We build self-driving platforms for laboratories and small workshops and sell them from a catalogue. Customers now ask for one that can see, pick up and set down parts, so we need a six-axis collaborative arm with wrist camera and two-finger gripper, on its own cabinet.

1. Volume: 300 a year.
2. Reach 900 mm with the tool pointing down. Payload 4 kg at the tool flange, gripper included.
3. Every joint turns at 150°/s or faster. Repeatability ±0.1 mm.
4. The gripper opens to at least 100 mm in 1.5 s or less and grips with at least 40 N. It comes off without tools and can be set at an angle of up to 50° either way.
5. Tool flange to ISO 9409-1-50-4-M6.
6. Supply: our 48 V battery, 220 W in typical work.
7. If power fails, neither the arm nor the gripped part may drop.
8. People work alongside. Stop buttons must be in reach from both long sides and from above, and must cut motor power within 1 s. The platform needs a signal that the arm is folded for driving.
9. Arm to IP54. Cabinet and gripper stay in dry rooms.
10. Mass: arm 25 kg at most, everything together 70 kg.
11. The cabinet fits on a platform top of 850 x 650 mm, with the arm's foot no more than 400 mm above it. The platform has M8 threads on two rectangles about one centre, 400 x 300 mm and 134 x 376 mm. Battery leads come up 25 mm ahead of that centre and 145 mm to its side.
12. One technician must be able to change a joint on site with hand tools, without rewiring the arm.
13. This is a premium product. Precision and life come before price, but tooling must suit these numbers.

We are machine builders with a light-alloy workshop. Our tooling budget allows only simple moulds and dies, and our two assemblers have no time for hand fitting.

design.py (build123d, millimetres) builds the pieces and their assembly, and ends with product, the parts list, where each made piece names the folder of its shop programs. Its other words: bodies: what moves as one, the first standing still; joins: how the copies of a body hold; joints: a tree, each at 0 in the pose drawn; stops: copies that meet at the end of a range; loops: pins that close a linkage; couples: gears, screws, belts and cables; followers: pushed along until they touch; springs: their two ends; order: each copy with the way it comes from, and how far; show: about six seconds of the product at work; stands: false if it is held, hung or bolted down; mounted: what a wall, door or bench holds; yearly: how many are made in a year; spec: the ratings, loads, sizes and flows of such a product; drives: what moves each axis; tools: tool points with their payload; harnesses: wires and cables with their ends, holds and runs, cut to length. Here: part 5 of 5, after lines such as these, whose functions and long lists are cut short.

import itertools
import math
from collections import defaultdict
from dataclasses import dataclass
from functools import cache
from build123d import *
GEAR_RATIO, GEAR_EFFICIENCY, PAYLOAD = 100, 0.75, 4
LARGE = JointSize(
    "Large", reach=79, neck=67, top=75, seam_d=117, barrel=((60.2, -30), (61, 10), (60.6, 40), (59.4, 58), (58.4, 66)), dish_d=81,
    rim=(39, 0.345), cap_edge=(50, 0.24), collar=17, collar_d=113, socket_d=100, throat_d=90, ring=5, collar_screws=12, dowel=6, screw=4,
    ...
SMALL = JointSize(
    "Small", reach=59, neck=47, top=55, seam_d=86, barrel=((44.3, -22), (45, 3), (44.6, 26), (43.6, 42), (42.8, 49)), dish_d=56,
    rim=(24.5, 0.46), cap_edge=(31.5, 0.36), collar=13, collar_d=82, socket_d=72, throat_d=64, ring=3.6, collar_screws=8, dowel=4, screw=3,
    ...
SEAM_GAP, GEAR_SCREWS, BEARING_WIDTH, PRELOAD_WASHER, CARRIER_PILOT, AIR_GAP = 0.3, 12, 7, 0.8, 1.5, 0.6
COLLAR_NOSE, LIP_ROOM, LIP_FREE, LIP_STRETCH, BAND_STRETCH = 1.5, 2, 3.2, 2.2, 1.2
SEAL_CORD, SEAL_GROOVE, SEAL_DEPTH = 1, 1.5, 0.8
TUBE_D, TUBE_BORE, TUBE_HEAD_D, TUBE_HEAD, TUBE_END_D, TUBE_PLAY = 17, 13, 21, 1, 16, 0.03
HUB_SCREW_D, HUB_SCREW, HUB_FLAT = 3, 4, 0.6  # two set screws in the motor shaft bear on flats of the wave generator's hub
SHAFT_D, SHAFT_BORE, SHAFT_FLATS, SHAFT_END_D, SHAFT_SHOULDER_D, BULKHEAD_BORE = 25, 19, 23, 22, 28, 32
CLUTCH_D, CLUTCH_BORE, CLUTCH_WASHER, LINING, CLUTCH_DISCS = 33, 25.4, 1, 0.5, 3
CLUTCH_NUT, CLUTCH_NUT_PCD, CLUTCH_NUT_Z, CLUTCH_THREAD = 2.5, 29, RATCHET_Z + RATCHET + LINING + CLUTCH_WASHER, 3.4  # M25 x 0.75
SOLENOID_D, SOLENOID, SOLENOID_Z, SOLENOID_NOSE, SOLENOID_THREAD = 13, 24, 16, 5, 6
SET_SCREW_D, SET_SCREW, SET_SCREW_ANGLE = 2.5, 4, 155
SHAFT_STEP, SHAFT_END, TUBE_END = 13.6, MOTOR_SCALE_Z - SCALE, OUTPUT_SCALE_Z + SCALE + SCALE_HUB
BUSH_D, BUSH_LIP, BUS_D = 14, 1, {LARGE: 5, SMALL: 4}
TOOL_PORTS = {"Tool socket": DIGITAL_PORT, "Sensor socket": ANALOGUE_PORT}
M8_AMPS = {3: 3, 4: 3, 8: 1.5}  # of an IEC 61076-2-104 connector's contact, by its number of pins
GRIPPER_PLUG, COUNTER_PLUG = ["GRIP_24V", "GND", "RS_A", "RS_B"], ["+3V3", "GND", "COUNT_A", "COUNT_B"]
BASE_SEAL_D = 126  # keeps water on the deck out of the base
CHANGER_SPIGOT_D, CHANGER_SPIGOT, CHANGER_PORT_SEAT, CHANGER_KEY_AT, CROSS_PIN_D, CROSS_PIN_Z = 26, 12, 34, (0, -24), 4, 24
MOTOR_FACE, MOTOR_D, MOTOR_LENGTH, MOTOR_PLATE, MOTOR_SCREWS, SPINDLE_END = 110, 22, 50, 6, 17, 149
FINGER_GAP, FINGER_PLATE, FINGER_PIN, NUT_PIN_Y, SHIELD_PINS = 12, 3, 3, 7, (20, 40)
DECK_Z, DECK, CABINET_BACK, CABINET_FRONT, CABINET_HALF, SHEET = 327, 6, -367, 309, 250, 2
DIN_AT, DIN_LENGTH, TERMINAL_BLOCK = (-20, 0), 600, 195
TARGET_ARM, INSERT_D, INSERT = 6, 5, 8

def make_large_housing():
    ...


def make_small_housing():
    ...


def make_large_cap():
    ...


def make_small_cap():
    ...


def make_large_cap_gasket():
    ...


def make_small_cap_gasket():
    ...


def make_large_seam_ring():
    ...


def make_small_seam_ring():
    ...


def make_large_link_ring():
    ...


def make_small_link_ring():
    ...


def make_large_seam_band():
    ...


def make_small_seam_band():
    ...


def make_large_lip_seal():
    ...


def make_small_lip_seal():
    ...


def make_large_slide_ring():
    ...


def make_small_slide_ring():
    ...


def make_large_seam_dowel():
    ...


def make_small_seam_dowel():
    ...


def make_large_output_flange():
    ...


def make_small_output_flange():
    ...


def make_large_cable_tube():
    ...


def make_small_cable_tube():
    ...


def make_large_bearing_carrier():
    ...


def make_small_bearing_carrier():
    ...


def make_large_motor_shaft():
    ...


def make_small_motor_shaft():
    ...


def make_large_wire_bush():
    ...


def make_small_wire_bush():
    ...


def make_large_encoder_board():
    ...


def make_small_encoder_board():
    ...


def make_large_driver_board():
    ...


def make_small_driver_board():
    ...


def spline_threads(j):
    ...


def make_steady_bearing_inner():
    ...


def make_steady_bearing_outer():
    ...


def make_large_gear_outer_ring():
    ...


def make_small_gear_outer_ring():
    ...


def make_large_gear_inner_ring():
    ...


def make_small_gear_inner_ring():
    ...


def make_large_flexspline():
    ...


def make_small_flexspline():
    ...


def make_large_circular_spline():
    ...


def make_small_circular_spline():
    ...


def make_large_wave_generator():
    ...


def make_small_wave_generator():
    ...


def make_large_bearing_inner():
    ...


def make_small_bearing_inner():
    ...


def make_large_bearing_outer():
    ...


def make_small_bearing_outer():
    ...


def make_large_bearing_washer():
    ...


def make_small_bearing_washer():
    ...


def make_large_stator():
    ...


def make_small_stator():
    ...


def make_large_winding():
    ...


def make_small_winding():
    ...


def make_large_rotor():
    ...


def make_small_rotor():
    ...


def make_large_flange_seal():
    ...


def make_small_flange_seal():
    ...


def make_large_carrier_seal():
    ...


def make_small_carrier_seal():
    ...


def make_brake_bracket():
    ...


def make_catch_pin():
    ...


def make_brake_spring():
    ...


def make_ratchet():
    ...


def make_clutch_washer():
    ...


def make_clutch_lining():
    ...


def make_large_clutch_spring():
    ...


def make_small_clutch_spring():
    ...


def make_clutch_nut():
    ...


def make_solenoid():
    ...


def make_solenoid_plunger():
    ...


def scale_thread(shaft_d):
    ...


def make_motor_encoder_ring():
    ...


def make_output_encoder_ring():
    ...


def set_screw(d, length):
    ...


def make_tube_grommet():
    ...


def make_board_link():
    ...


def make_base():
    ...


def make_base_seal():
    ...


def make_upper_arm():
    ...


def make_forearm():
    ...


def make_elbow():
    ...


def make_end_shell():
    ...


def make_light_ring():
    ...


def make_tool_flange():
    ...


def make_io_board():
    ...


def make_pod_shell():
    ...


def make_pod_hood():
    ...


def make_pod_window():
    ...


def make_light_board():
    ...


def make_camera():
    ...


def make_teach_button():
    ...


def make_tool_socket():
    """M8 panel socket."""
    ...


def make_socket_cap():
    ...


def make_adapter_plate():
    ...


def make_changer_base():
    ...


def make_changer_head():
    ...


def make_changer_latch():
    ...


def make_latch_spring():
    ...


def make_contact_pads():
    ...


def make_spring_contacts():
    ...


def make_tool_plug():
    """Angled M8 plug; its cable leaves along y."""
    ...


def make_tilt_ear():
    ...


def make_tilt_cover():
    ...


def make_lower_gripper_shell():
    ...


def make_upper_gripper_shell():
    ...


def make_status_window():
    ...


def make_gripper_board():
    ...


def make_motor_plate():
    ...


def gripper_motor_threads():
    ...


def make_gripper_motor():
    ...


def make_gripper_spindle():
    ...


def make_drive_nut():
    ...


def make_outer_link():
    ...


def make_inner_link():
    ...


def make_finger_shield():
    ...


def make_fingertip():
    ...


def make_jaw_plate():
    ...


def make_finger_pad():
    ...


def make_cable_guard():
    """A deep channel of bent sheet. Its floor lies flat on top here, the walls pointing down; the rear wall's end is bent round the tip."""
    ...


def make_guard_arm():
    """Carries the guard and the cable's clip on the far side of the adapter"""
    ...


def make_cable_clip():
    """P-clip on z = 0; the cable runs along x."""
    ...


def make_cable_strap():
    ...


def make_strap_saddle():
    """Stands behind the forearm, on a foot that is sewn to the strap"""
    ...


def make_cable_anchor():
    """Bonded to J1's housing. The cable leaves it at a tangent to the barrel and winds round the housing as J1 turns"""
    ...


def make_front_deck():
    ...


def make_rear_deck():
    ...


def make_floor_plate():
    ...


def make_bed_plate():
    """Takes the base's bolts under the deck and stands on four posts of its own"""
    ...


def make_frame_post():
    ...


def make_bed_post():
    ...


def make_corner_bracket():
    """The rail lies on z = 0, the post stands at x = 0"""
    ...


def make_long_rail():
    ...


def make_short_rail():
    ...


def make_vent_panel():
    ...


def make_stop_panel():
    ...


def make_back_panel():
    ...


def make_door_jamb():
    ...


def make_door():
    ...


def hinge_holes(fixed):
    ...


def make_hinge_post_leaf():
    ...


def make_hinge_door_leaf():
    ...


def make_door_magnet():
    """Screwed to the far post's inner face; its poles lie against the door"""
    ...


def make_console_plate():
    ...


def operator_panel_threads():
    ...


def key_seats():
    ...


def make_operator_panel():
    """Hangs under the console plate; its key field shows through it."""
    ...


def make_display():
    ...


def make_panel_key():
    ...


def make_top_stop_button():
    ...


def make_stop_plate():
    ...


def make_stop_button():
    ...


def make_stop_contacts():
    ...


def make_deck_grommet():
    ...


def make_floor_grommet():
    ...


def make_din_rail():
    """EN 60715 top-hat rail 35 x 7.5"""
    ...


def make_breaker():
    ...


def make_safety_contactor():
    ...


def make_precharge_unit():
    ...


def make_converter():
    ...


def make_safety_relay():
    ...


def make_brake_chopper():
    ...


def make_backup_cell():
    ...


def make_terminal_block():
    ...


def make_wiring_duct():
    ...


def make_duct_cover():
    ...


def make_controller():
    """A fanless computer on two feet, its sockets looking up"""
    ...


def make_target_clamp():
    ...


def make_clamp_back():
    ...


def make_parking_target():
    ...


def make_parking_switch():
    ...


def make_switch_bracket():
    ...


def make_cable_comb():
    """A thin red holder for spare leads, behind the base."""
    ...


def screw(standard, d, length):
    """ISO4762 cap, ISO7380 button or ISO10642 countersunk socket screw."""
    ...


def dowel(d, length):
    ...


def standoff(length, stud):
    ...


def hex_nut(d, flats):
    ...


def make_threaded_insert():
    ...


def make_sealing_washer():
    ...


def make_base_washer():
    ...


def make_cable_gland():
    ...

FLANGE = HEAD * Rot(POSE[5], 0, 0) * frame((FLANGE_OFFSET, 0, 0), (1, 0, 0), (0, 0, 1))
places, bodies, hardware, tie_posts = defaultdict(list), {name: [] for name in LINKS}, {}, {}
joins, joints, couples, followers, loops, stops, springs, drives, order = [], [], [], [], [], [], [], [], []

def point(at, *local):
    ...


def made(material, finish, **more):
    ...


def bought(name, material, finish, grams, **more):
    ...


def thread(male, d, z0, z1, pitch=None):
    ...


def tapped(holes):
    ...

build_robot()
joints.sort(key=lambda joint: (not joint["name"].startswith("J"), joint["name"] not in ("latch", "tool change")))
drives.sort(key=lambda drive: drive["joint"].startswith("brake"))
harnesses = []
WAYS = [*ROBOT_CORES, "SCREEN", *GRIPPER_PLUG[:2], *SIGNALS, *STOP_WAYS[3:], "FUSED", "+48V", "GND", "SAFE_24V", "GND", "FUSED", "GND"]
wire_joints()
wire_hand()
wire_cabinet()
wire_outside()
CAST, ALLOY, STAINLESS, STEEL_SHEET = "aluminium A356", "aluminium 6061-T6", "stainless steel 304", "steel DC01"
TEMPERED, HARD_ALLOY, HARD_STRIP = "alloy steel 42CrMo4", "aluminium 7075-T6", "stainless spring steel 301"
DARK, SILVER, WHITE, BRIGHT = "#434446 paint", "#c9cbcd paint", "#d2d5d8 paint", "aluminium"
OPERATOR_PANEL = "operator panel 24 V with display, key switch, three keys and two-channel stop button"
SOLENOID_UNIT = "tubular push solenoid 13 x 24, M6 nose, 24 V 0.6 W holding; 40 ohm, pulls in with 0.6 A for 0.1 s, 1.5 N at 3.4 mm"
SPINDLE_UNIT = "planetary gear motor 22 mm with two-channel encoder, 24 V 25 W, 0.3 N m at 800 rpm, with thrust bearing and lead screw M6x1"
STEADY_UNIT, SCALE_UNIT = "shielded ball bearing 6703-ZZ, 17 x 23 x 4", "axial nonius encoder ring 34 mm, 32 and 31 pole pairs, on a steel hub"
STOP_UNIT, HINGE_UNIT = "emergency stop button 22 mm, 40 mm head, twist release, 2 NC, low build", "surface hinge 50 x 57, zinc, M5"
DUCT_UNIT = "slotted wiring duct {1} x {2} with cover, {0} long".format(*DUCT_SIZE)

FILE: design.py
def module_pieces(j, gear, motor, bearing, clutch, grams):
    """The pieces of one size of joint."""
    pieces = {
        "housing": made(CAST, DARK), "cap": made("PC-ABS", "#3f4042 plastic"), "cap gasket": made("rubber EPDM", "#c4c8c8 plastic"),
        "seam ring": made(ALLOY, BRIGHT), "link ring": made(ALLOY, DARK), "seam band": made("rubber NBR", "#3c3d3f plastic"),
        "output flange": made(HARD_ALLOY, BRIGHT), "cable tube": made(ALLOY, BRIGHT), "bearing carrier": made(ALLOY, BRIGHT),
        "motor shaft": made("steel C45", "blackened steel", threads=[thread(True, SHAFT_D, j.floor + SHAFT_STEP, j.floor + SHAFT_STEP - CLUTCH_THREAD)]),
        "wire bush": bought(f"slit rubber grommet for a {BUSH_D} mm hole, bore {BUS_D[j]}", "rubber", "black rubber", 0.9),
        "clutch spring": bought(f"disc spring {CLUTCH_D} x {CLUTCH_BORE} x {j.discs[0]}, free {j.discs[1]}, {clutch} N at {j.discs[2] / CLUTCH_DISCS:.2f}",
                                "spring steel", "bright steel", grams[10], flexible=True),
        "slide ring": made(HARD_STRIP, "stainless steel"),
        "lip seal": bought(f"V-ring face seal for a {j.nose_d:g} seat, bore {j.nose_d - LIP_STRETCH:g} and {LIP_FREE} high free, {LIP_ROOM} fitted",
                           "rubber NBR", "#3c3d3f plastic", grams[11]),
        "seam dowel": bought(f"hardened dowel pin with extraction thread DIN 7979 D {j.dowel} m6 x {j.collar_grip}", "hardened steel", "bright steel",
                             grams[12]),
        "encoder board": made("FR4", "green plastic"), "driver board": made("FR4", "green plastic"),
        "gear outer ring": bought(gear, "bearing steel", "bright steel", grams[0]),
        "gear inner ring": bought(gear, "bearing steel", "bright steel", grams[1]),
        "flexspline": bought(gear, "alloy steel", "grey steel", grams[2]), "wave generator": bought(gear, "alloy steel", "bright steel", grams[3]),
        "circular spline": bought(gear, "ductile iron", "grey steel", grams[4], threads=tapped(spline_threads(j))),
        "stator": bought(motor, "electrical steel", "grey steel", grams[5]), "winding": bought(motor, "copper", "copper", grams[6]),
        "rotor": bought(motor, "steel", "nickel", grams[7]),
        "bearing inner": bought(bearing, "bearing steel", "bright steel", grams[8]),
        "bearing outer": bought(bearing, "bearing steel", "bright steel", grams[9]),
        "bearing washer": bought(f"bearing preload wave washer for a {j.bearing_d} bore, free {j.preload[1]}, {j.preload[2]} N at {PRELOAD_WASHER}",
                                 "spring steel", "blackened steel", 1, flexible=True),
        "flange seal": {"bought": f"ORING {j.flange_seal_d - SEAL_CORD}x{SEAL_CORD}"},
        "carrier seal": {"bought": f"ORING {j.carrier_seal_d - SEAL_CORD}x{SEAL_CORD}"}}
    return {f"{j.name} {name}": entry for name, entry in pieces.items()}


pieces = {
    **module_pieces(LARGE, "strain wave reducer, high-torque hat type size 25 with crossed roller bearing, 100 to 1, 140 N m mean, 204 peak, bore 29",
                    "frameless torque motor 85 x 23, bore 51, 3000 rpm at 48 V, 1.76 N m at 11 A without end, 2.4 N m at 15 A",
                    "sealed ball bearing 6807-2RS, 35 x 47 x 7", 157, (380, 470, 115, 390, 140, 290, 85, 190, 11, 18, 1.5, 2.6, 2)),
    **module_pieces(SMALL, "strain wave reducer, hat type size 17 with crossed roller bearing, 100 to 1, 39 N m mean, 54 peak, bore 19",
                    "frameless torque motor 60 x 10, bore 33, 3800 rpm at 48 V, 0.52 N m at 4.2 A without end, 0.71 N m at 5.7 A",
                    "sealed ball bearing 6805-2RS, 25 x 37 x 7", 40, (150, 210, 45, 135, 65, 68, 35, 54, 8, 14, 1.1, 1.4, 0.8)),
    "Steady bearing inner": bought(STEADY_UNIT, "bearing steel", "bright steel", 1.8),
    "Steady bearing outer": bought(STEADY_UNIT, "bearing steel", "bright steel", 2.4),
    "Brake bracket": made(HARD_ALLOY, BRIGHT), "Catch pin": made(TEMPERED, "bright steel"), "Brake spring": made("spring steel", "bright steel"),
    "Ratchet": made(HARD_STRIP, "stainless steel"), "Clutch washer": made(STAINLESS, "stainless steel"),
    "Clutch lining": bought(f"dry organic friction ring {CLUTCH_D} x {CLUTCH_BORE} x {LINING}, friction 0.35",
                            "phenolic laminate", "#4a3b2c plastic", 0.3),
    "Clutch nut": made("stainless steel 303", "stainless steel", threads=[thread(False, SHAFT_D, 0, CLUTCH_NUT)]),
    "Solenoid": bought(SOLENOID_UNIT, "steel", "zinc steel", 18, threads=[thread(True, SOLENOID_THREAD, 0, -SOLENOID_NOSE)]),
    "Solenoid plunger": bought(SOLENOID_UNIT, "steel", "bright steel", 3.4),
    "Motor encoder ring": bought(f"{SCALE_UNIT}, bore {SHAFT_END_D}", "steel", "blackened steel", 13, threads=tapped(scale_thread(SHAFT_END_D))),
    "Output encoder ring": bought(f"{SCALE_UNIT}, bore {TUBE_END_D}", "steel", "blackened steel", 12, threads=tapped(scale_thread(TUBE_END_D))),
    "Set screw": {"bought": f"ISO4026 M{SET_SCREW_D}x{SET_SCREW}"}, "Hub screw": {"bought": f"ISO4026 M{HUB_SCREW_D}x{HUB_SCREW}"},
    "Tube grommet": bought(f"rubber end grommet for a {TUBE_BORE} mm bore", "rubber", "black rubber", 0.3),
    "Board link": bought("board-to-board header and socket 2 x 4, 2 mm pitch, 8 mm stack", "PA6", "black plastic", 0.6),
    "Base": made(CAST, "#75797a paint"), "Upper arm": made(CAST, DARK), "Elbow": made(CAST, DARK), "Forearm": made(CAST, "#58595b paint"),
    "Base seal": {"bought": f"ORING {BASE_SEAL_D - SEAL_CORD}x{SEAL_CORD}"},
    "Cable gland": bought("cable gland M16 x 1.5 for a 10 mm cable", "PA6", "black plastic", 7, threads=[thread(True, 16, 0, -8)]),
    "End shell": made(ALLOY, BRIGHT), "Light ring": made("acrylic", "#dfe4e6 plastic"),
    "Tool flange": made(ALLOY, BRIGHT), "IO board": made("FR4", "green plastic"),
    "Pod shell": made(CAST, SILVER), "Pod hood": made("PC-ABS", SILVER),
    "Pod window": made("acrylic", "clear"), "Light board": made("FR4", "white plastic"),
    "Camera": bought("colour camera module, 5 megapixels, autofocus lens, single-pair Ethernet 100BASE-T1, 5 V 1.5 W", "aluminium", "black plastic", 45),
    "Teach button": bought("panel push button 12 mm, momentary, short body", "stainless steel",
                           "stainless steel", 6, threads=[thread(True, 12, 0, -11)]),
    **{name: bought(f"panel socket M8, {len(nets)} pins, screw-in, with leads, 30 V {M8_AMPS[len(nets)]} A", "brass", "nickel", 5,
                    threads=[thread(True, 8, 0, -8), thread(True, 8, 1.5, 6, 1)])
       for name, nets in (TOOL_PORTS | {"Changer inlet": GRIPPER_PLUG}).items()},
    "Socket cap": bought("screw cap for an M8 socket", "PA6", "black plastic", 0.5, threads=[thread(False, 8, 1.5, 6.5, 1)]),
    "Adapter plate": made(ALLOY, BRIGHT), "Changer base": made(ALLOY, BRIGHT), "Changer head": made(ALLOY, BRIGHT),
    "Changer latch": made(TEMPERED, "blackened steel"), "Latch spring": made("spring steel", "bright steel"),
    "Cross pin": bought("hardened dowel pin DIN 6325 4 m6 x 24", "bearing steel", "bright steel", 2.4),
    "Spring contacts": bought("round spring contact insert 11 mm, 4 pins, 3 A, solder cups", "PA6", "black plastic", 0.5),
    "Contact pads": bought("round contact pad insert 11 mm, 4 pads, 3 A, with leads", "PA6", "black plastic", 0.5),
    "Status window": bought("light pipe 3 x 4", "PC", "white plastic", 0.05),
    "Tool plug": bought("angled cable plug M8, 4 pins", "TPU", "#a9c6de plastic", 8, threads=[thread(False, 8, 1.5, 6.5, 1)]),
    "Tilt ear": made(ALLOY, BRIGHT), "Tilt cover": made("aluminium 5052-H32", BRIGHT),
    "Lower gripper shell": made(ALLOY, BRIGHT), "Upper gripper shell": made(ALLOY, BRIGHT), "Gripper board": made("FR4", "green plastic"),
    "Motor plate": made(ALLOY, BRIGHT), "Drive nut": made("phosphor bronze", "bronze"),
    "Gripper motor": bought(SPINDLE_UNIT, "steel", "zinc steel", 95, threads=tapped(gripper_motor_threads())),
    "Gripper spindle": bought(SPINDLE_UNIT, "steel", "bright steel", 12, threads=[thread(True, 6, 4, SPINDLE_END - MOTOR_FACE)]),
    "Drive pin": bought("hardened dowel pin 3 m6 x 18, steel, ISO 8734", "hardened steel, 60 HRC", "ground steel", 1),
    "Outer link": made(TEMPERED, "nickel"), "Inner link": made(STAINLESS, "stainless steel"), "Finger shield": made("acetal (POM)", "black plastic"),
    "Fingertip": made(ALLOY, BRIGHT), "Jaw plate": made("mild steel S235", "blackened steel"), "Finger pad": made("rubber NBR", "black rubber"),
    "Cable guard": made("aluminium 5052-H32", BRIGHT), "Guard arm": made(STAINLESS, "stainless steel"),
    "Cable clip": bought("nylon P-clip for a 6 mm cable", "PA6", "black plastic", 1), "Cable strap": made("fabric", "black fabric"),
    "Strap saddle": made("PA12", "black plastic"), "Cable anchor": made("PA12", "black plastic"),
    "Front deck": made(ALLOY, BRIGHT), "Rear deck": made(ALLOY, BRIGHT), "Floor plate": made(ALLOY, BRIGHT), "Bed plate": made(ALLOY, BRIGHT),
    **{name: made("aluminium 6063-T6", BRIGHT) for name in ("Frame post", "Bed post", "Long rail", "Short rail")},
    "Corner bracket": bought("die-cast corner bracket 40 x 40 for 40 mm profile", "aluminium", BRIGHT, 45),
    "Vent panel": made(STEEL_SHEET, WHITE), "Stop panel": made(STEEL_SHEET, WHITE), "Back panel": made(STEEL_SHEET, WHITE),
    "Door": made(STEEL_SHEET, WHITE), "Door jamb": made(STEEL_SHEET, WHITE), "Console plate": made("aluminium 5052-H32", BRIGHT),
    "Hinge post leaf": bought(HINGE_UNIT, "zinc", "grey steel", 55),
    "Hinge door leaf": bought(HINGE_UNIT, "zinc", "grey steel", 45, threads=tapped(hinge_holes(False))),
    "Door magnet": bought("magnetic catch 40 N", "PA6", "white plastic", 20),
    "Operator panel": bought(OPERATOR_PANEL, "ABS", "#6b6d70 plastic", 420, threads=tapped(operator_panel_threads()) + tapped(key_seats())),
    "Display": bought(OPERATOR_PANEL, "PC", "#45484c plastic", 20), "Stop plate": bought(OPERATOR_PANEL, "PC", "#dcb878 plastic", 1),
    **{name: bought(OPERATOR_PANEL, "PC", finish, grams, threads=[thread(True, 16, 0, -14)]) for name, finish, grams in (
        ("Top stop button", "#b3201c plastic", 14), ("Release key", "#d9821e plastic", 4), ("Off key", "#b3201c plastic", 4),
        ("On key", "#3c463e plastic", 4), ("Key switch", "nickel", 6))},
    "Stop button": bought(STOP_UNIT, "PA6", "#a81e1c plastic", 28, threads=[thread(True, 22, 0, -13, 1.5)]),
    "Stop contacts": bought(STOP_UNIT, "PA6", "grey plastic", 32, threads=[thread(False, 22, -SHEET, -14, 1.5)]),
    "Deck grommet": bought("rubber grommet for a 44 mm hole, 6 mm panel", "rubber", "black rubber", 5),
    "Floor grommet": bought("flanged rubber bush for a 60 mm hole", "rubber", "black rubber", 4),
    "DIN rail": bought(f"top-hat rail 35 x 7.5, {DIN_LENGTH} long", "steel", "zinc steel", 210),
    "Breaker": bought("circuit breaker 60 V DC, 10 A, slow", "PA6", "white plastic", 110),
    "Safety contactor": bought("two-channel safety contactor with mirror contact, 48 V DC 30 A, coils 24 V", "PA6", "yellow plastic", 480),
    "Precharge unit": bought("rail DC inrush limiter 48 V: 4.7 ohm 25 W, bridged by a 30 A contact 0.3 s after its 24 V input",
                             "PA6", "grey plastic", 180),
    **{name: bought("rail DC-DC converter, 18 to 75 V in with fuse, 24 V 2.5 A out, current limited", "PA6", "grey plastic", 215)
       for name in ("Arm converter", "Gripper converter")},
    "Safety relay": bought("two-channel emergency stop relay 24 V, monitored reset, contacts 6 A, at once and after 0.5 s", "PA6", "yellow plastic", 400),
    "Brake chopper": bought("rail shunt regulator, opens at 55 V, with resistor and 2200 uF, 20 A for 1 s", "aluminium", "black paint", 450),
    "Backup cell": bought("rail battery module with a replaceable 3.6 V AA cell, diode and fuse", "PA6", "grey plastic", 70),
    "Terminal block": bought(f"rail terminal block, {len(WAYS)} ways with bridges, 32 A", "PA6", "grey plastic", 310),
    "Wiring duct": bought(DUCT_UNIT, "PVC", "grey plastic", 250), "Duct cover": bought(DUCT_UNIT, "PVC", "grey plastic", 80),
    "Controller": bought("fanless industrial computer, 18 to 60 V, 30 W, with three RS-485 ports, 100BASE-T1, digital inputs, a relay contact and a 24 V 3 A output",
                         "aluminium", "black paint", 1400),
    "Target clamp": made("PA12", "black plastic"), "Clamp back": made("PA12", "black plastic"), "Cable comb": made("PA12", "#c0281e plastic"),
    "Switch bracket": made(STAINLESS, "stainless steel"),
    "Parking target": bought("coded target for a non-contact safety switch", "PBT", "black plastic", 25),
    "Parking switch": bought("non-contact two-wire reed switch 24 V, with cable", "PBT", "black plastic", 30),
    **{f"Dowel {size}": {"bought": f"ISO2338 {size}"} for size in ("3x6", "3x10", "3x14", "4x12", "6x12")},
    **{f"Dowel 3x{length}": bought(f"hardened dowel pin ISO 8734 3 m6 x {length}", "hardened steel, 60 HRC", "ground steel", grams)
       for length, grams in ((18, 1), (28, 1.5))},  # the fingers' pivots
    "Sealing washer": bought("bonded seal washer M3, 3.1 x 6.4 x 1, with NBR lip", "steel", "blackened steel", 0.15),
    "Base washer": {"bought": "ISO7089 M10"}, "Nut M3": {"bought": "ISO4032 M3"}, "Nut M4": {"bought": "ISO4032 M4"},
    "Screen screw": {"bought": "ISO7380 M4x6"},
    "Threaded insert": {"bought": f"INSERT M4x{INSERT}"}, "Panel screw": {"bought": "ISO7380 M5x10", "finish": WHITE},
    **hardware,
}
for piece_name, entry in pieces.items():
    if "bought" not in entry:
        entry["folder"] = piece_name.lower().replace(" ", "_")


def copies(name, piece):
    return [at * piece for at in places[name]]


if __name__ == "__main__":
    assembly = Compound(children=[
        *copies("Large housing", make_large_housing()),  # Large housing
        *copies("Large cap", make_large_cap()),  # Large cap
        *copies("Large cap gasket", make_large_cap_gasket()),  # Large cap gasket
        *copies("Large seam ring", make_large_seam_ring()),  # Large seam ring
        *copies("Large link ring", make_large_link_ring()),  # Large link ring
        *copies("Large seam band", make_large_seam_band()),  # Large seam band
        *copies("Large lip seal", make_large_lip_seal()),  # Large lip seal
        *copies("Large slide ring", make_large_slide_ring()),  # Large slide ring
        *copies("Large seam dowel", make_large_seam_dowel()),  # Large seam dowel
        *copies("Large output flange", make_large_output_flange()),  # Large output flange
        *copies("Large cable tube", make_large_cable_tube()),  # Large cable tube
        *copies("Large bearing carrier", make_large_bearing_carrier()),  # Large bearing carrier
        *copies("Large motor shaft", make_large_motor_shaft()),  # Large motor shaft
        *copies("Large wire bush", make_large_wire_bush()),  # Large wire bush
        *copies("Large clutch spring", make_large_clutch_spring()),  # Large clutch spring
        *copies("Large encoder board", make_large_encoder_board()),  # Large encoder board
        *copies("Large driver board", make_large_driver_board()),  # Large driver board
        *copies("Large gear outer ring", make_large_gear_outer_ring()),  # Large gear outer ring
        *copies("Large gear inner ring", make_large_gear_inner_ring()),  # Large gear inner ring
        *copies("Large flexspline", make_large_flexspline()),  # Large flexspline
        *copies("Large wave generator", make_large_wave_generator()),  # Large wave generator
        *copies("Large circular spline", make_large_circular_spline()),  # Large circular spline
        *copies("Large stator", make_large_stator()),  # Large stator
        *copies("Large winding", make_large_winding()),  # Large winding
        *copies("Large rotor", make_large_rotor()),  # Large rotor
        *copies("Large bearing inner", make_large_bearing_inner()),  # Large bearing inner
        *copies("Large bearing outer", make_large_bearing_outer()),  # Large bearing outer
        *copies("Large bearing washer", make_large_bearing_washer()),  # Large bearing washer
        *copies("Large flange seal", make_large_flange_seal()),  # Large flange seal
        *copies("Large carrier seal", make_large_carrier_seal()),  # Large carrier seal
        *copies("Small housing", make_small_housing()),  # Small housing
        *copies("Small cap", make_small_cap()),  # Small cap
        *copies("Small cap gasket", make_small_cap_gasket()),  # Small cap gasket
        *copies("Small seam ring", make_small_seam_ring()),  # Small seam ring
        *copies("Small link ring", make_small_link_ring()),  # Small link ring
        *copies("Small seam band", make_small_seam_band()),  # Small seam band
        *copies("Small lip seal", make_small_lip_seal()),  # Small lip seal
        *copies("Small slide ring", make_small_slide_ring()),  # Small slide ring
        *copies("Small seam dowel", make_small_seam_dowel()),  # Small seam dowel
        *copies("Small output flange", make_small_output_flange()),  # Small output flange
        *copies("Small cable tube", make_small_cable_tube()),  # Small cable tube
        *copies("Small bearing carrier", make_small_bearing_carrier()),  # Small bearing carrier
        *copies("Small motor shaft", make_small_motor_shaft()),  # Small motor shaft
        *copies("Small wire bush", make_small_wire_bush()),  # Small wire bush
        *copies("Small clutch spring", make_small_clutch_spring()),  # Small clutch spring
        *copies("Small encoder board", make_small_encoder_board()),  # Small encoder board
        *copies("Small driver board", make_small_driver_board()),  # Small driver board
        *copies("Small gear outer ring", make_small_gear_outer_ring()),  # Small gear outer ring
        *copies("Small gear inner ring", make_small_gear_inner_ring()),  # Small gear inner ring
        *copies("Small flexspline", make_small_flexspline()),  # Small flexspline
        *copies("Small wave generator", make_small_wave_generator()),  # Small wave generator
        *copies("Small circular spline", make_small_circular_spline()),  # Small circular spline
        *copies("Small stator", make_small_stator()),  # Small stator
        *copies("Small winding", make_small_winding()),  # Small winding
        *copies("Small rotor", make_small_rotor()),  # Small rotor
        *copies("Small bearing inner", make_small_bearing_inner()),  # Small bearing inner
        *copies("Small bearing outer", make_small_bearing_outer()),  # Small bearing outer
        *copies("Small bearing washer", make_small_bearing_washer()),  # Small bearing washer
        *copies("Small flange seal", make_small_flange_seal()),  # Small flange seal
        *copies("Small carrier seal", make_small_carrier_seal()),  # Small carrier seal
        *copies("Steady bearing inner", make_steady_bearing_inner()),  # Steady bearing inner
        *copies("Steady bearing outer", make_steady_bearing_outer()),  # Steady bearing outer
        *copies("Brake bracket", make_brake_bracket()),  # Brake bracket
        *copies("Catch pin", make_catch_pin()),  # Catch pin
        *copies("Brake spring", make_brake_spring()),  # Brake spring
        *copies("Ratchet", make_ratchet()),  # Ratchet
        *copies("Clutch washer", make_clutch_washer()),  # Clutch washer
        *copies("Clutch lining", make_clutch_lining()),  # Clutch lining
        *copies("Clutch nut", make_clutch_nut()),  # Clutch nut
        *copies("Solenoid", make_solenoid()),  # Solenoid
        *copies("Solenoid plunger", make_solenoid_plunger()),  # Solenoid plunger
        *copies("Motor encoder ring", make_motor_encoder_ring()),  # Motor encoder ring
        *copies("Output encoder ring", make_output_encoder_ring()),  # Output encoder ring
        *copies("Set screw", set_screw(SET_SCREW_D, SET_SCREW)),  # Set screw
        *copies("Hub screw", set_screw(HUB_SCREW_D, HUB_SCREW)),  # Hub screw
        *copies("Tube grommet", make_tube_grommet()),  # Tube grommet
        *copies("Board link", make_board_link()),  # Board link
        *copies("Base", make_base()),  # Base
        *copies("Upper arm", make_upper_arm()),  # Upper arm
        *copies("Elbow", make_elbow()),  # Elbow
        *copies("Forearm", make_forearm()),  # Forearm
        *copies("Base seal", make_base_seal()),  # Base seal
        *copies("Cable gland", make_cable_gland()),  # Cable gland
        *copies("End shell", make_end_shell()),  # End shell
        *copies("Light ring", make_light_ring()),  # Light ring
        *copies("Tool flange", make_tool_flange()),  # Tool flange
        *copies("IO board", make_io_board()),  # IO board
        *copies("Pod shell", make_pod_shell()),  # Pod shell
        *copies("Pod hood", make_pod_hood()),  # Pod hood
        *copies("Pod window", make_pod_window()),  # Pod window
        *copies("Light board", make_light_board()),  # Light board
        *copies("Camera", make_camera()),  # Camera
        *copies("Teach button", make_teach_button()),  # Teach button
        *copies("Tool socket", make_tool_socket()),  # Tool socket
        *copies("Sensor socket", make_tool_socket()),  # Sensor socket
        *copies("Changer inlet", make_tool_socket()),  # Changer inlet
        *copies("Socket cap", make_socket_cap()),  # Socket cap
        *copies("Adapter plate", make_adapter_plate()),  # Adapter plate
        *copies("Changer base", make_changer_base()),  # Changer base
        *copies("Changer head", make_changer_head()),  # Changer head
        *copies("Changer latch", make_changer_latch()),  # Changer latch
        *copies("Latch spring", make_latch_spring()),  # Latch spring
        *copies("Cross pin", dowel(CROSS_PIN_D, CHANGER_SPIGOT_D - 2)),  # Cross pin
        *copies("Spring contacts", make_spring_contacts()),  # Spring contacts
        *copies("Contact pads", make_contact_pads()),  # Contact pads
        *copies("Status window", make_status_window()),  # Status window
        *copies("Tool plug", make_tool_plug()),  # Tool plug
        *copies("Tilt ear", make_tilt_ear()),  # Tilt ear
        *copies("Tilt cover", make_tilt_cover()),  # Tilt cover
        *copies("Lower gripper shell", make_lower_gripper_shell()),  # Lower gripper shell
        *copies("Upper gripper shell", make_upper_gripper_shell()),  # Upper gripper shell
        *copies("Gripper board", make_gripper_board()),  # Gripper board
        *copies("Motor plate", make_motor_plate()),  # Motor plate
        *copies("Drive nut", make_drive_nut()),  # Drive nut
        *copies("Drive pin", dowel(FINGER_PIN, FINGER_GAP + 2 * FINGER_PLATE)),  # Drive pin
        *copies("Gripper motor", make_gripper_motor()),  # Gripper motor
        *copies("Gripper spindle", make_gripper_spindle()),  # Gripper spindle
        *copies("Outer link", make_outer_link()),  # Outer link
        *copies("Inner link", make_inner_link()),  # Inner link
        *copies("Finger shield", make_finger_shield()),  # Finger shield
        *copies("Fingertip", make_fingertip()),  # Fingertip
        *copies("Jaw plate", make_jaw_plate()),  # Jaw plate
        *copies("Finger pad", make_finger_pad()),  # Finger pad
        *copies("Cable guard", make_cable_guard()),  # Cable guard
        *copies("Guard arm", make_guard_arm()),  # Guard arm
        *copies("Cable clip", make_cable_clip()),  # Cable clip
        *copies("Cable strap", make_cable_strap()),  # Cable strap
        *copies("Strap saddle", make_strap_saddle()),  # Strap saddle
        *copies("Cable anchor", make_cable_anchor()),  # Cable anchor
        *copies("Front deck", make_front_deck()),  # Front deck
        *copies("Rear deck", make_rear_deck()),  # Rear deck
        *copies("Floor plate", make_floor_plate()),  # Floor plate
        *copies("Bed plate", make_bed_plate()),  # Bed plate
        *copies("Frame post", make_frame_post()),  # Frame post
        *copies("Bed post", make_bed_post()),  # Bed post
        *copies("Long rail", make_long_rail()),  # Long rail
        *copies("Short rail", make_short_rail()),  # Short rail
        *copies("Corner bracket", make_corner_bracket()),  # Corner bracket
        *copies("Vent panel", make_vent_panel()),  # Vent panel
        *copies("Stop panel", make_stop_panel()),  # Stop panel
        *copies("Back panel", make_back_panel()),  # Back panel
        *copies("Door", make_door()),  # Door
        *copies("Door jamb", make_door_jamb()),  # Door jamb
        *copies("Console plate", make_console_plate()),  # Console plate
        *copies("Hinge post leaf", make_hinge_post_leaf()),  # Hinge post leaf
        *copies("Hinge door leaf", make_hinge_door_leaf()),  # Hinge door leaf
        *copies("Door magnet", make_door_magnet()),  # Door magnet
        *copies("Operator panel", make_operator_panel()),  # Operator panel
        *copies("Display", make_display()),  # Display
        *copies("Stop plate", make_stop_plate()),  # Stop plate
        *copies("Top stop button", make_top_stop_button()),  # Top stop button
        *copies("Release key", make_panel_key()),  # Release key
        *copies("Off key", make_panel_key()),  # Off key
        *copies("On key", make_panel_key()),  # On key
        *copies("Key switch", make_panel_key()),  # Key switch
        *copies("Stop button", make_stop_button()),  # Stop button
        *copies("Stop contacts", make_stop_contacts()),  # Stop contacts
        *copies("Deck grommet", make_deck_grommet()),  # Deck grommet
        *copies("Floor grommet", make_floor_grommet()),  # Floor grommet
        *copies("DIN rail", make_din_rail()),  # DIN rail
        *copies("Breaker", make_breaker()),  # Breaker
        *copies("Safety contactor", make_safety_contactor()),  # Safety contactor
        *copies("Precharge unit", make_precharge_unit()),  # Precharge unit
        *copies("Arm converter", make_converter()),  # Arm converter
        *copies("Gripper converter", make_converter()),  # Gripper converter
        *copies("Safety relay", make_safety_relay()),  # Safety relay
        *copies("Brake chopper", make_brake_chopper()),  # Brake chopper
        *copies("Backup cell", make_backup_cell()),  # Backup cell
        *copies("Terminal block", make_terminal_block()),  # Terminal block
        *copies("Wiring duct", make_wiring_duct()),  # Wiring duct
        *copies("Duct cover", make_duct_cover()),  # Duct cover
        *copies("Controller", make_controller()),  # Controller
        *copies("Target clamp", make_target_clamp()),  # Target clamp
        *copies("Clamp back", make_clamp_back()),  # Clamp back
        *copies("Cable comb", make_cable_comb()),  # Cable comb
        *copies("Switch bracket", make_switch_bracket()),  # Switch bracket
        *copies("Parking target", make_parking_target()),  # Parking target
        *copies("Parking switch", make_parking_switch()),  # Parking switch
        *copies("Dowel 3x6", dowel(3, 6)),  # Dowel 3x6
        *copies("Dowel 3x10", dowel(3, 10)),  # Dowel 3x10
        *copies("Dowel 3x14", dowel(3, 14)),  # Dowel 3x14
        *copies("Dowel 3x18", dowel(3, 18)),  # Dowel 3x18
        *copies("Dowel 3x28", dowel(3, 28)),  # Dowel 3x28
        *copies("Dowel 4x12", dowel(4, 12)),  # Dowel 4x12
        *copies("Dowel 6x12", dowel(6, 12)),  # Dowel 6x12
        *copies("Sealing washer", make_sealing_washer()),  # Sealing washer
        *copies("Base washer", make_base_washer()),  # Base washer
        *copies("Nut M3", hex_nut(3, 5.5)),  # Nut M3
        *copies("Nut M4", hex_nut(4, 7)),  # Nut M4
        *copies("Threaded insert", make_threaded_insert()),  # Threaded insert
        *copies("Screen screw", screw("ISO7380", 4, 6)),  # Screen screw
        *copies("Panel screw", screw("ISO7380", 5, 10)),  # Panel screw
        *copies("Sunk screw M6x20", screw("ISO10642", 6, 20)),  # Sunk screw M6x20
        *copies("Cap screw M6x16", screw("ISO4762", 6, 16)),  # Cap screw M6x16
        *copies("Button screw M3x8", screw("ISO7380", 3, 8)),  # Button screw M3x8
        *copies("Button screw M4x6", screw("ISO7380", 4, 6)),  # Button screw M4x6
        *copies("Sunk screw M6x40", screw("ISO10642", 6, 40)),  # Sunk screw M6x40
        *copies("Button screw M4x8", screw("ISO7380", 4, 8)),  # Button screw M4x8
        *copies("Button screw M5x8", screw("ISO7380", 5, 8)),  # Button screw M5x8
        *copies("Button screw M5x10", screw("ISO7380", 5, 10)),  # Button screw M5x10
        *copies("Sunk screw M5x16", screw("ISO10642", 5, 16)),  # Sunk screw M5x16
        *copies("Cap screw M10x40", screw("ISO4762", 10, 40)),  # Cap screw M10x40
        *copies("Button screw M4x20", screw("ISO7380", 4, 20)),  # Button screw M4x20
        *copies("Cap screw M4x35", screw("ISO4762", 4, 35)),  # Cap screw M4x35
        *copies("Cap screw M4x12", screw("ISO4762", 4, 12)),  # Cap screw M4x12
        *copies("Cap screw M4x10", screw("ISO4762", 4, 10)),  # Cap screw M4x10
        *copies("Standoff M3x20", standoff(20, 6)),  # Standoff M3x20
        *copies("Standoff M3x30", standoff(30, 6)),  # Standoff M3x30
        *copies("Standoff M3x8", standoff(8, 6)),  # Standoff M3x8
        *copies("Standoff M3x27", standoff(27, 6)),  # Standoff M3x27
        *copies("Cap screw M3x25", screw("ISO4762", 3, 25)),  # Cap screw M3x25
        *copies("Cap screw M3x10", screw("ISO4762", 3, 10)),  # Cap screw M3x10
        *copies("Standoff M3x14", standoff(14, 6)),  # Standoff M3x14
        *copies("Sunk screw M4x12", screw("ISO10642", 4, 12)),  # Sunk screw M4x12
        *copies("Sunk screw M3x10", screw("ISO10642", 3, 10)),  # Sunk screw M3x10
        *copies("Standoff M3x50", standoff(50, 6)),  # Standoff M3x50
        *copies("Button screw M3x6", screw("ISO7380", 3, 6)),  # Button screw M3x6
        *copies("Cap screw M4x16", screw("ISO4762", 4, 16)),  # Cap screw M4x16
        *copies("Sunk screw M3x12", screw("ISO10642", 3, 12)),  # Sunk screw M3x12
        *copies("Cap screw M3x8", screw("ISO4762", 3, 8)),  # Cap screw M3x8
        *copies("Sunk screw M3x16", screw("ISO10642", 3, 16)),  # Sunk screw M3x16
        *copies("Cap screw M2.5x5", screw("ISO4762", 2.5, 5)),  # Cap screw M2.5x5
        *copies("Cap screw M2.5x10", screw("ISO4762", 2.5, 10)),  # Cap screw M2.5x10
        *copies("Sunk screw M3x8", screw("ISO10642", 3, 8)),  # Sunk screw M3x8
        *copies("Sunk screw M6x16", screw("ISO10642", 6, 16)),  # Sunk screw M6x16
        *copies("Button screw M2.5x6", screw("ISO7380", 2.5, 6)),  # Button screw M2.5x6
        *copies("Cap screw M4x6", screw("ISO4762", 4, 6)),  # Cap screw M4x6
        *copies("Button screw M4x25", screw("ISO7380", 4, 25)),  # Button screw M4x25
        *copies("Cap screw M4x20", screw("ISO4762", 4, 20)),  # Cap screw M4x20
    ])

product = {
    "name": "Six-axis collaborative arm with wrist camera and two-finger gripper, on its cabinet",
    "yearly": 300,
    "pieces": pieces,
    "bodies": bodies,
    "joins": joins,
    "joints": joints,
    "stops": stops,
    "loops": loops,
    "couples": couples,
    "followers": followers,
    "springs": springs,
    "drives": drives,
    "tools": [{"on": "Tool flange-1", "at": point(FLANGE), "payload_kg": PAYLOAD}],
    "harnesses": harnesses,
    "order": order,
    "show": [
        {"move": {"J1": -55, "J2": 22, "J3": 18, "J4": 45, "J5": 11, "J6": -6, "tilt": 0, "grip": 7}, "seconds": 1.4},
        {"move": {"J2": 34, "J3": 20, "J4": 31}, "seconds": 0.7},
        {"move": {"grip": -3}, "seconds": 0.7},
        {"move": {"J1": -10, "J2": -10, "J3": 10, "J4": 20, "J5": -60, "J6": 90}, "seconds": 1.2},
        {"move": {"J1": 35, "J2": 30, "J3": 24, "J4": 31, "J5": 11, "J6": 45}, "seconds": 1.2},
        {"move": {"grip": 7}, "seconds": 0.7},
        {"move": {"J1": 0, "J2": 0, "J3": 0, "J4": 0, "J5": 0, "J6": 0, "grip": 0}, "seconds": 1.2},
    ],
    "stands": False,
    "mounted": ["Floor plate-1"],
    "spec": {"grams": 22200 + 1100 + 39000,
             "ip": 54,  # the arm only, with liquid gasket on the faces of pod, hood and tool flange; cabinet and gripper are open
             "volts": 48, "watts": 220, "mates": [["Tool flange-1", "PCD 50"]]},
}
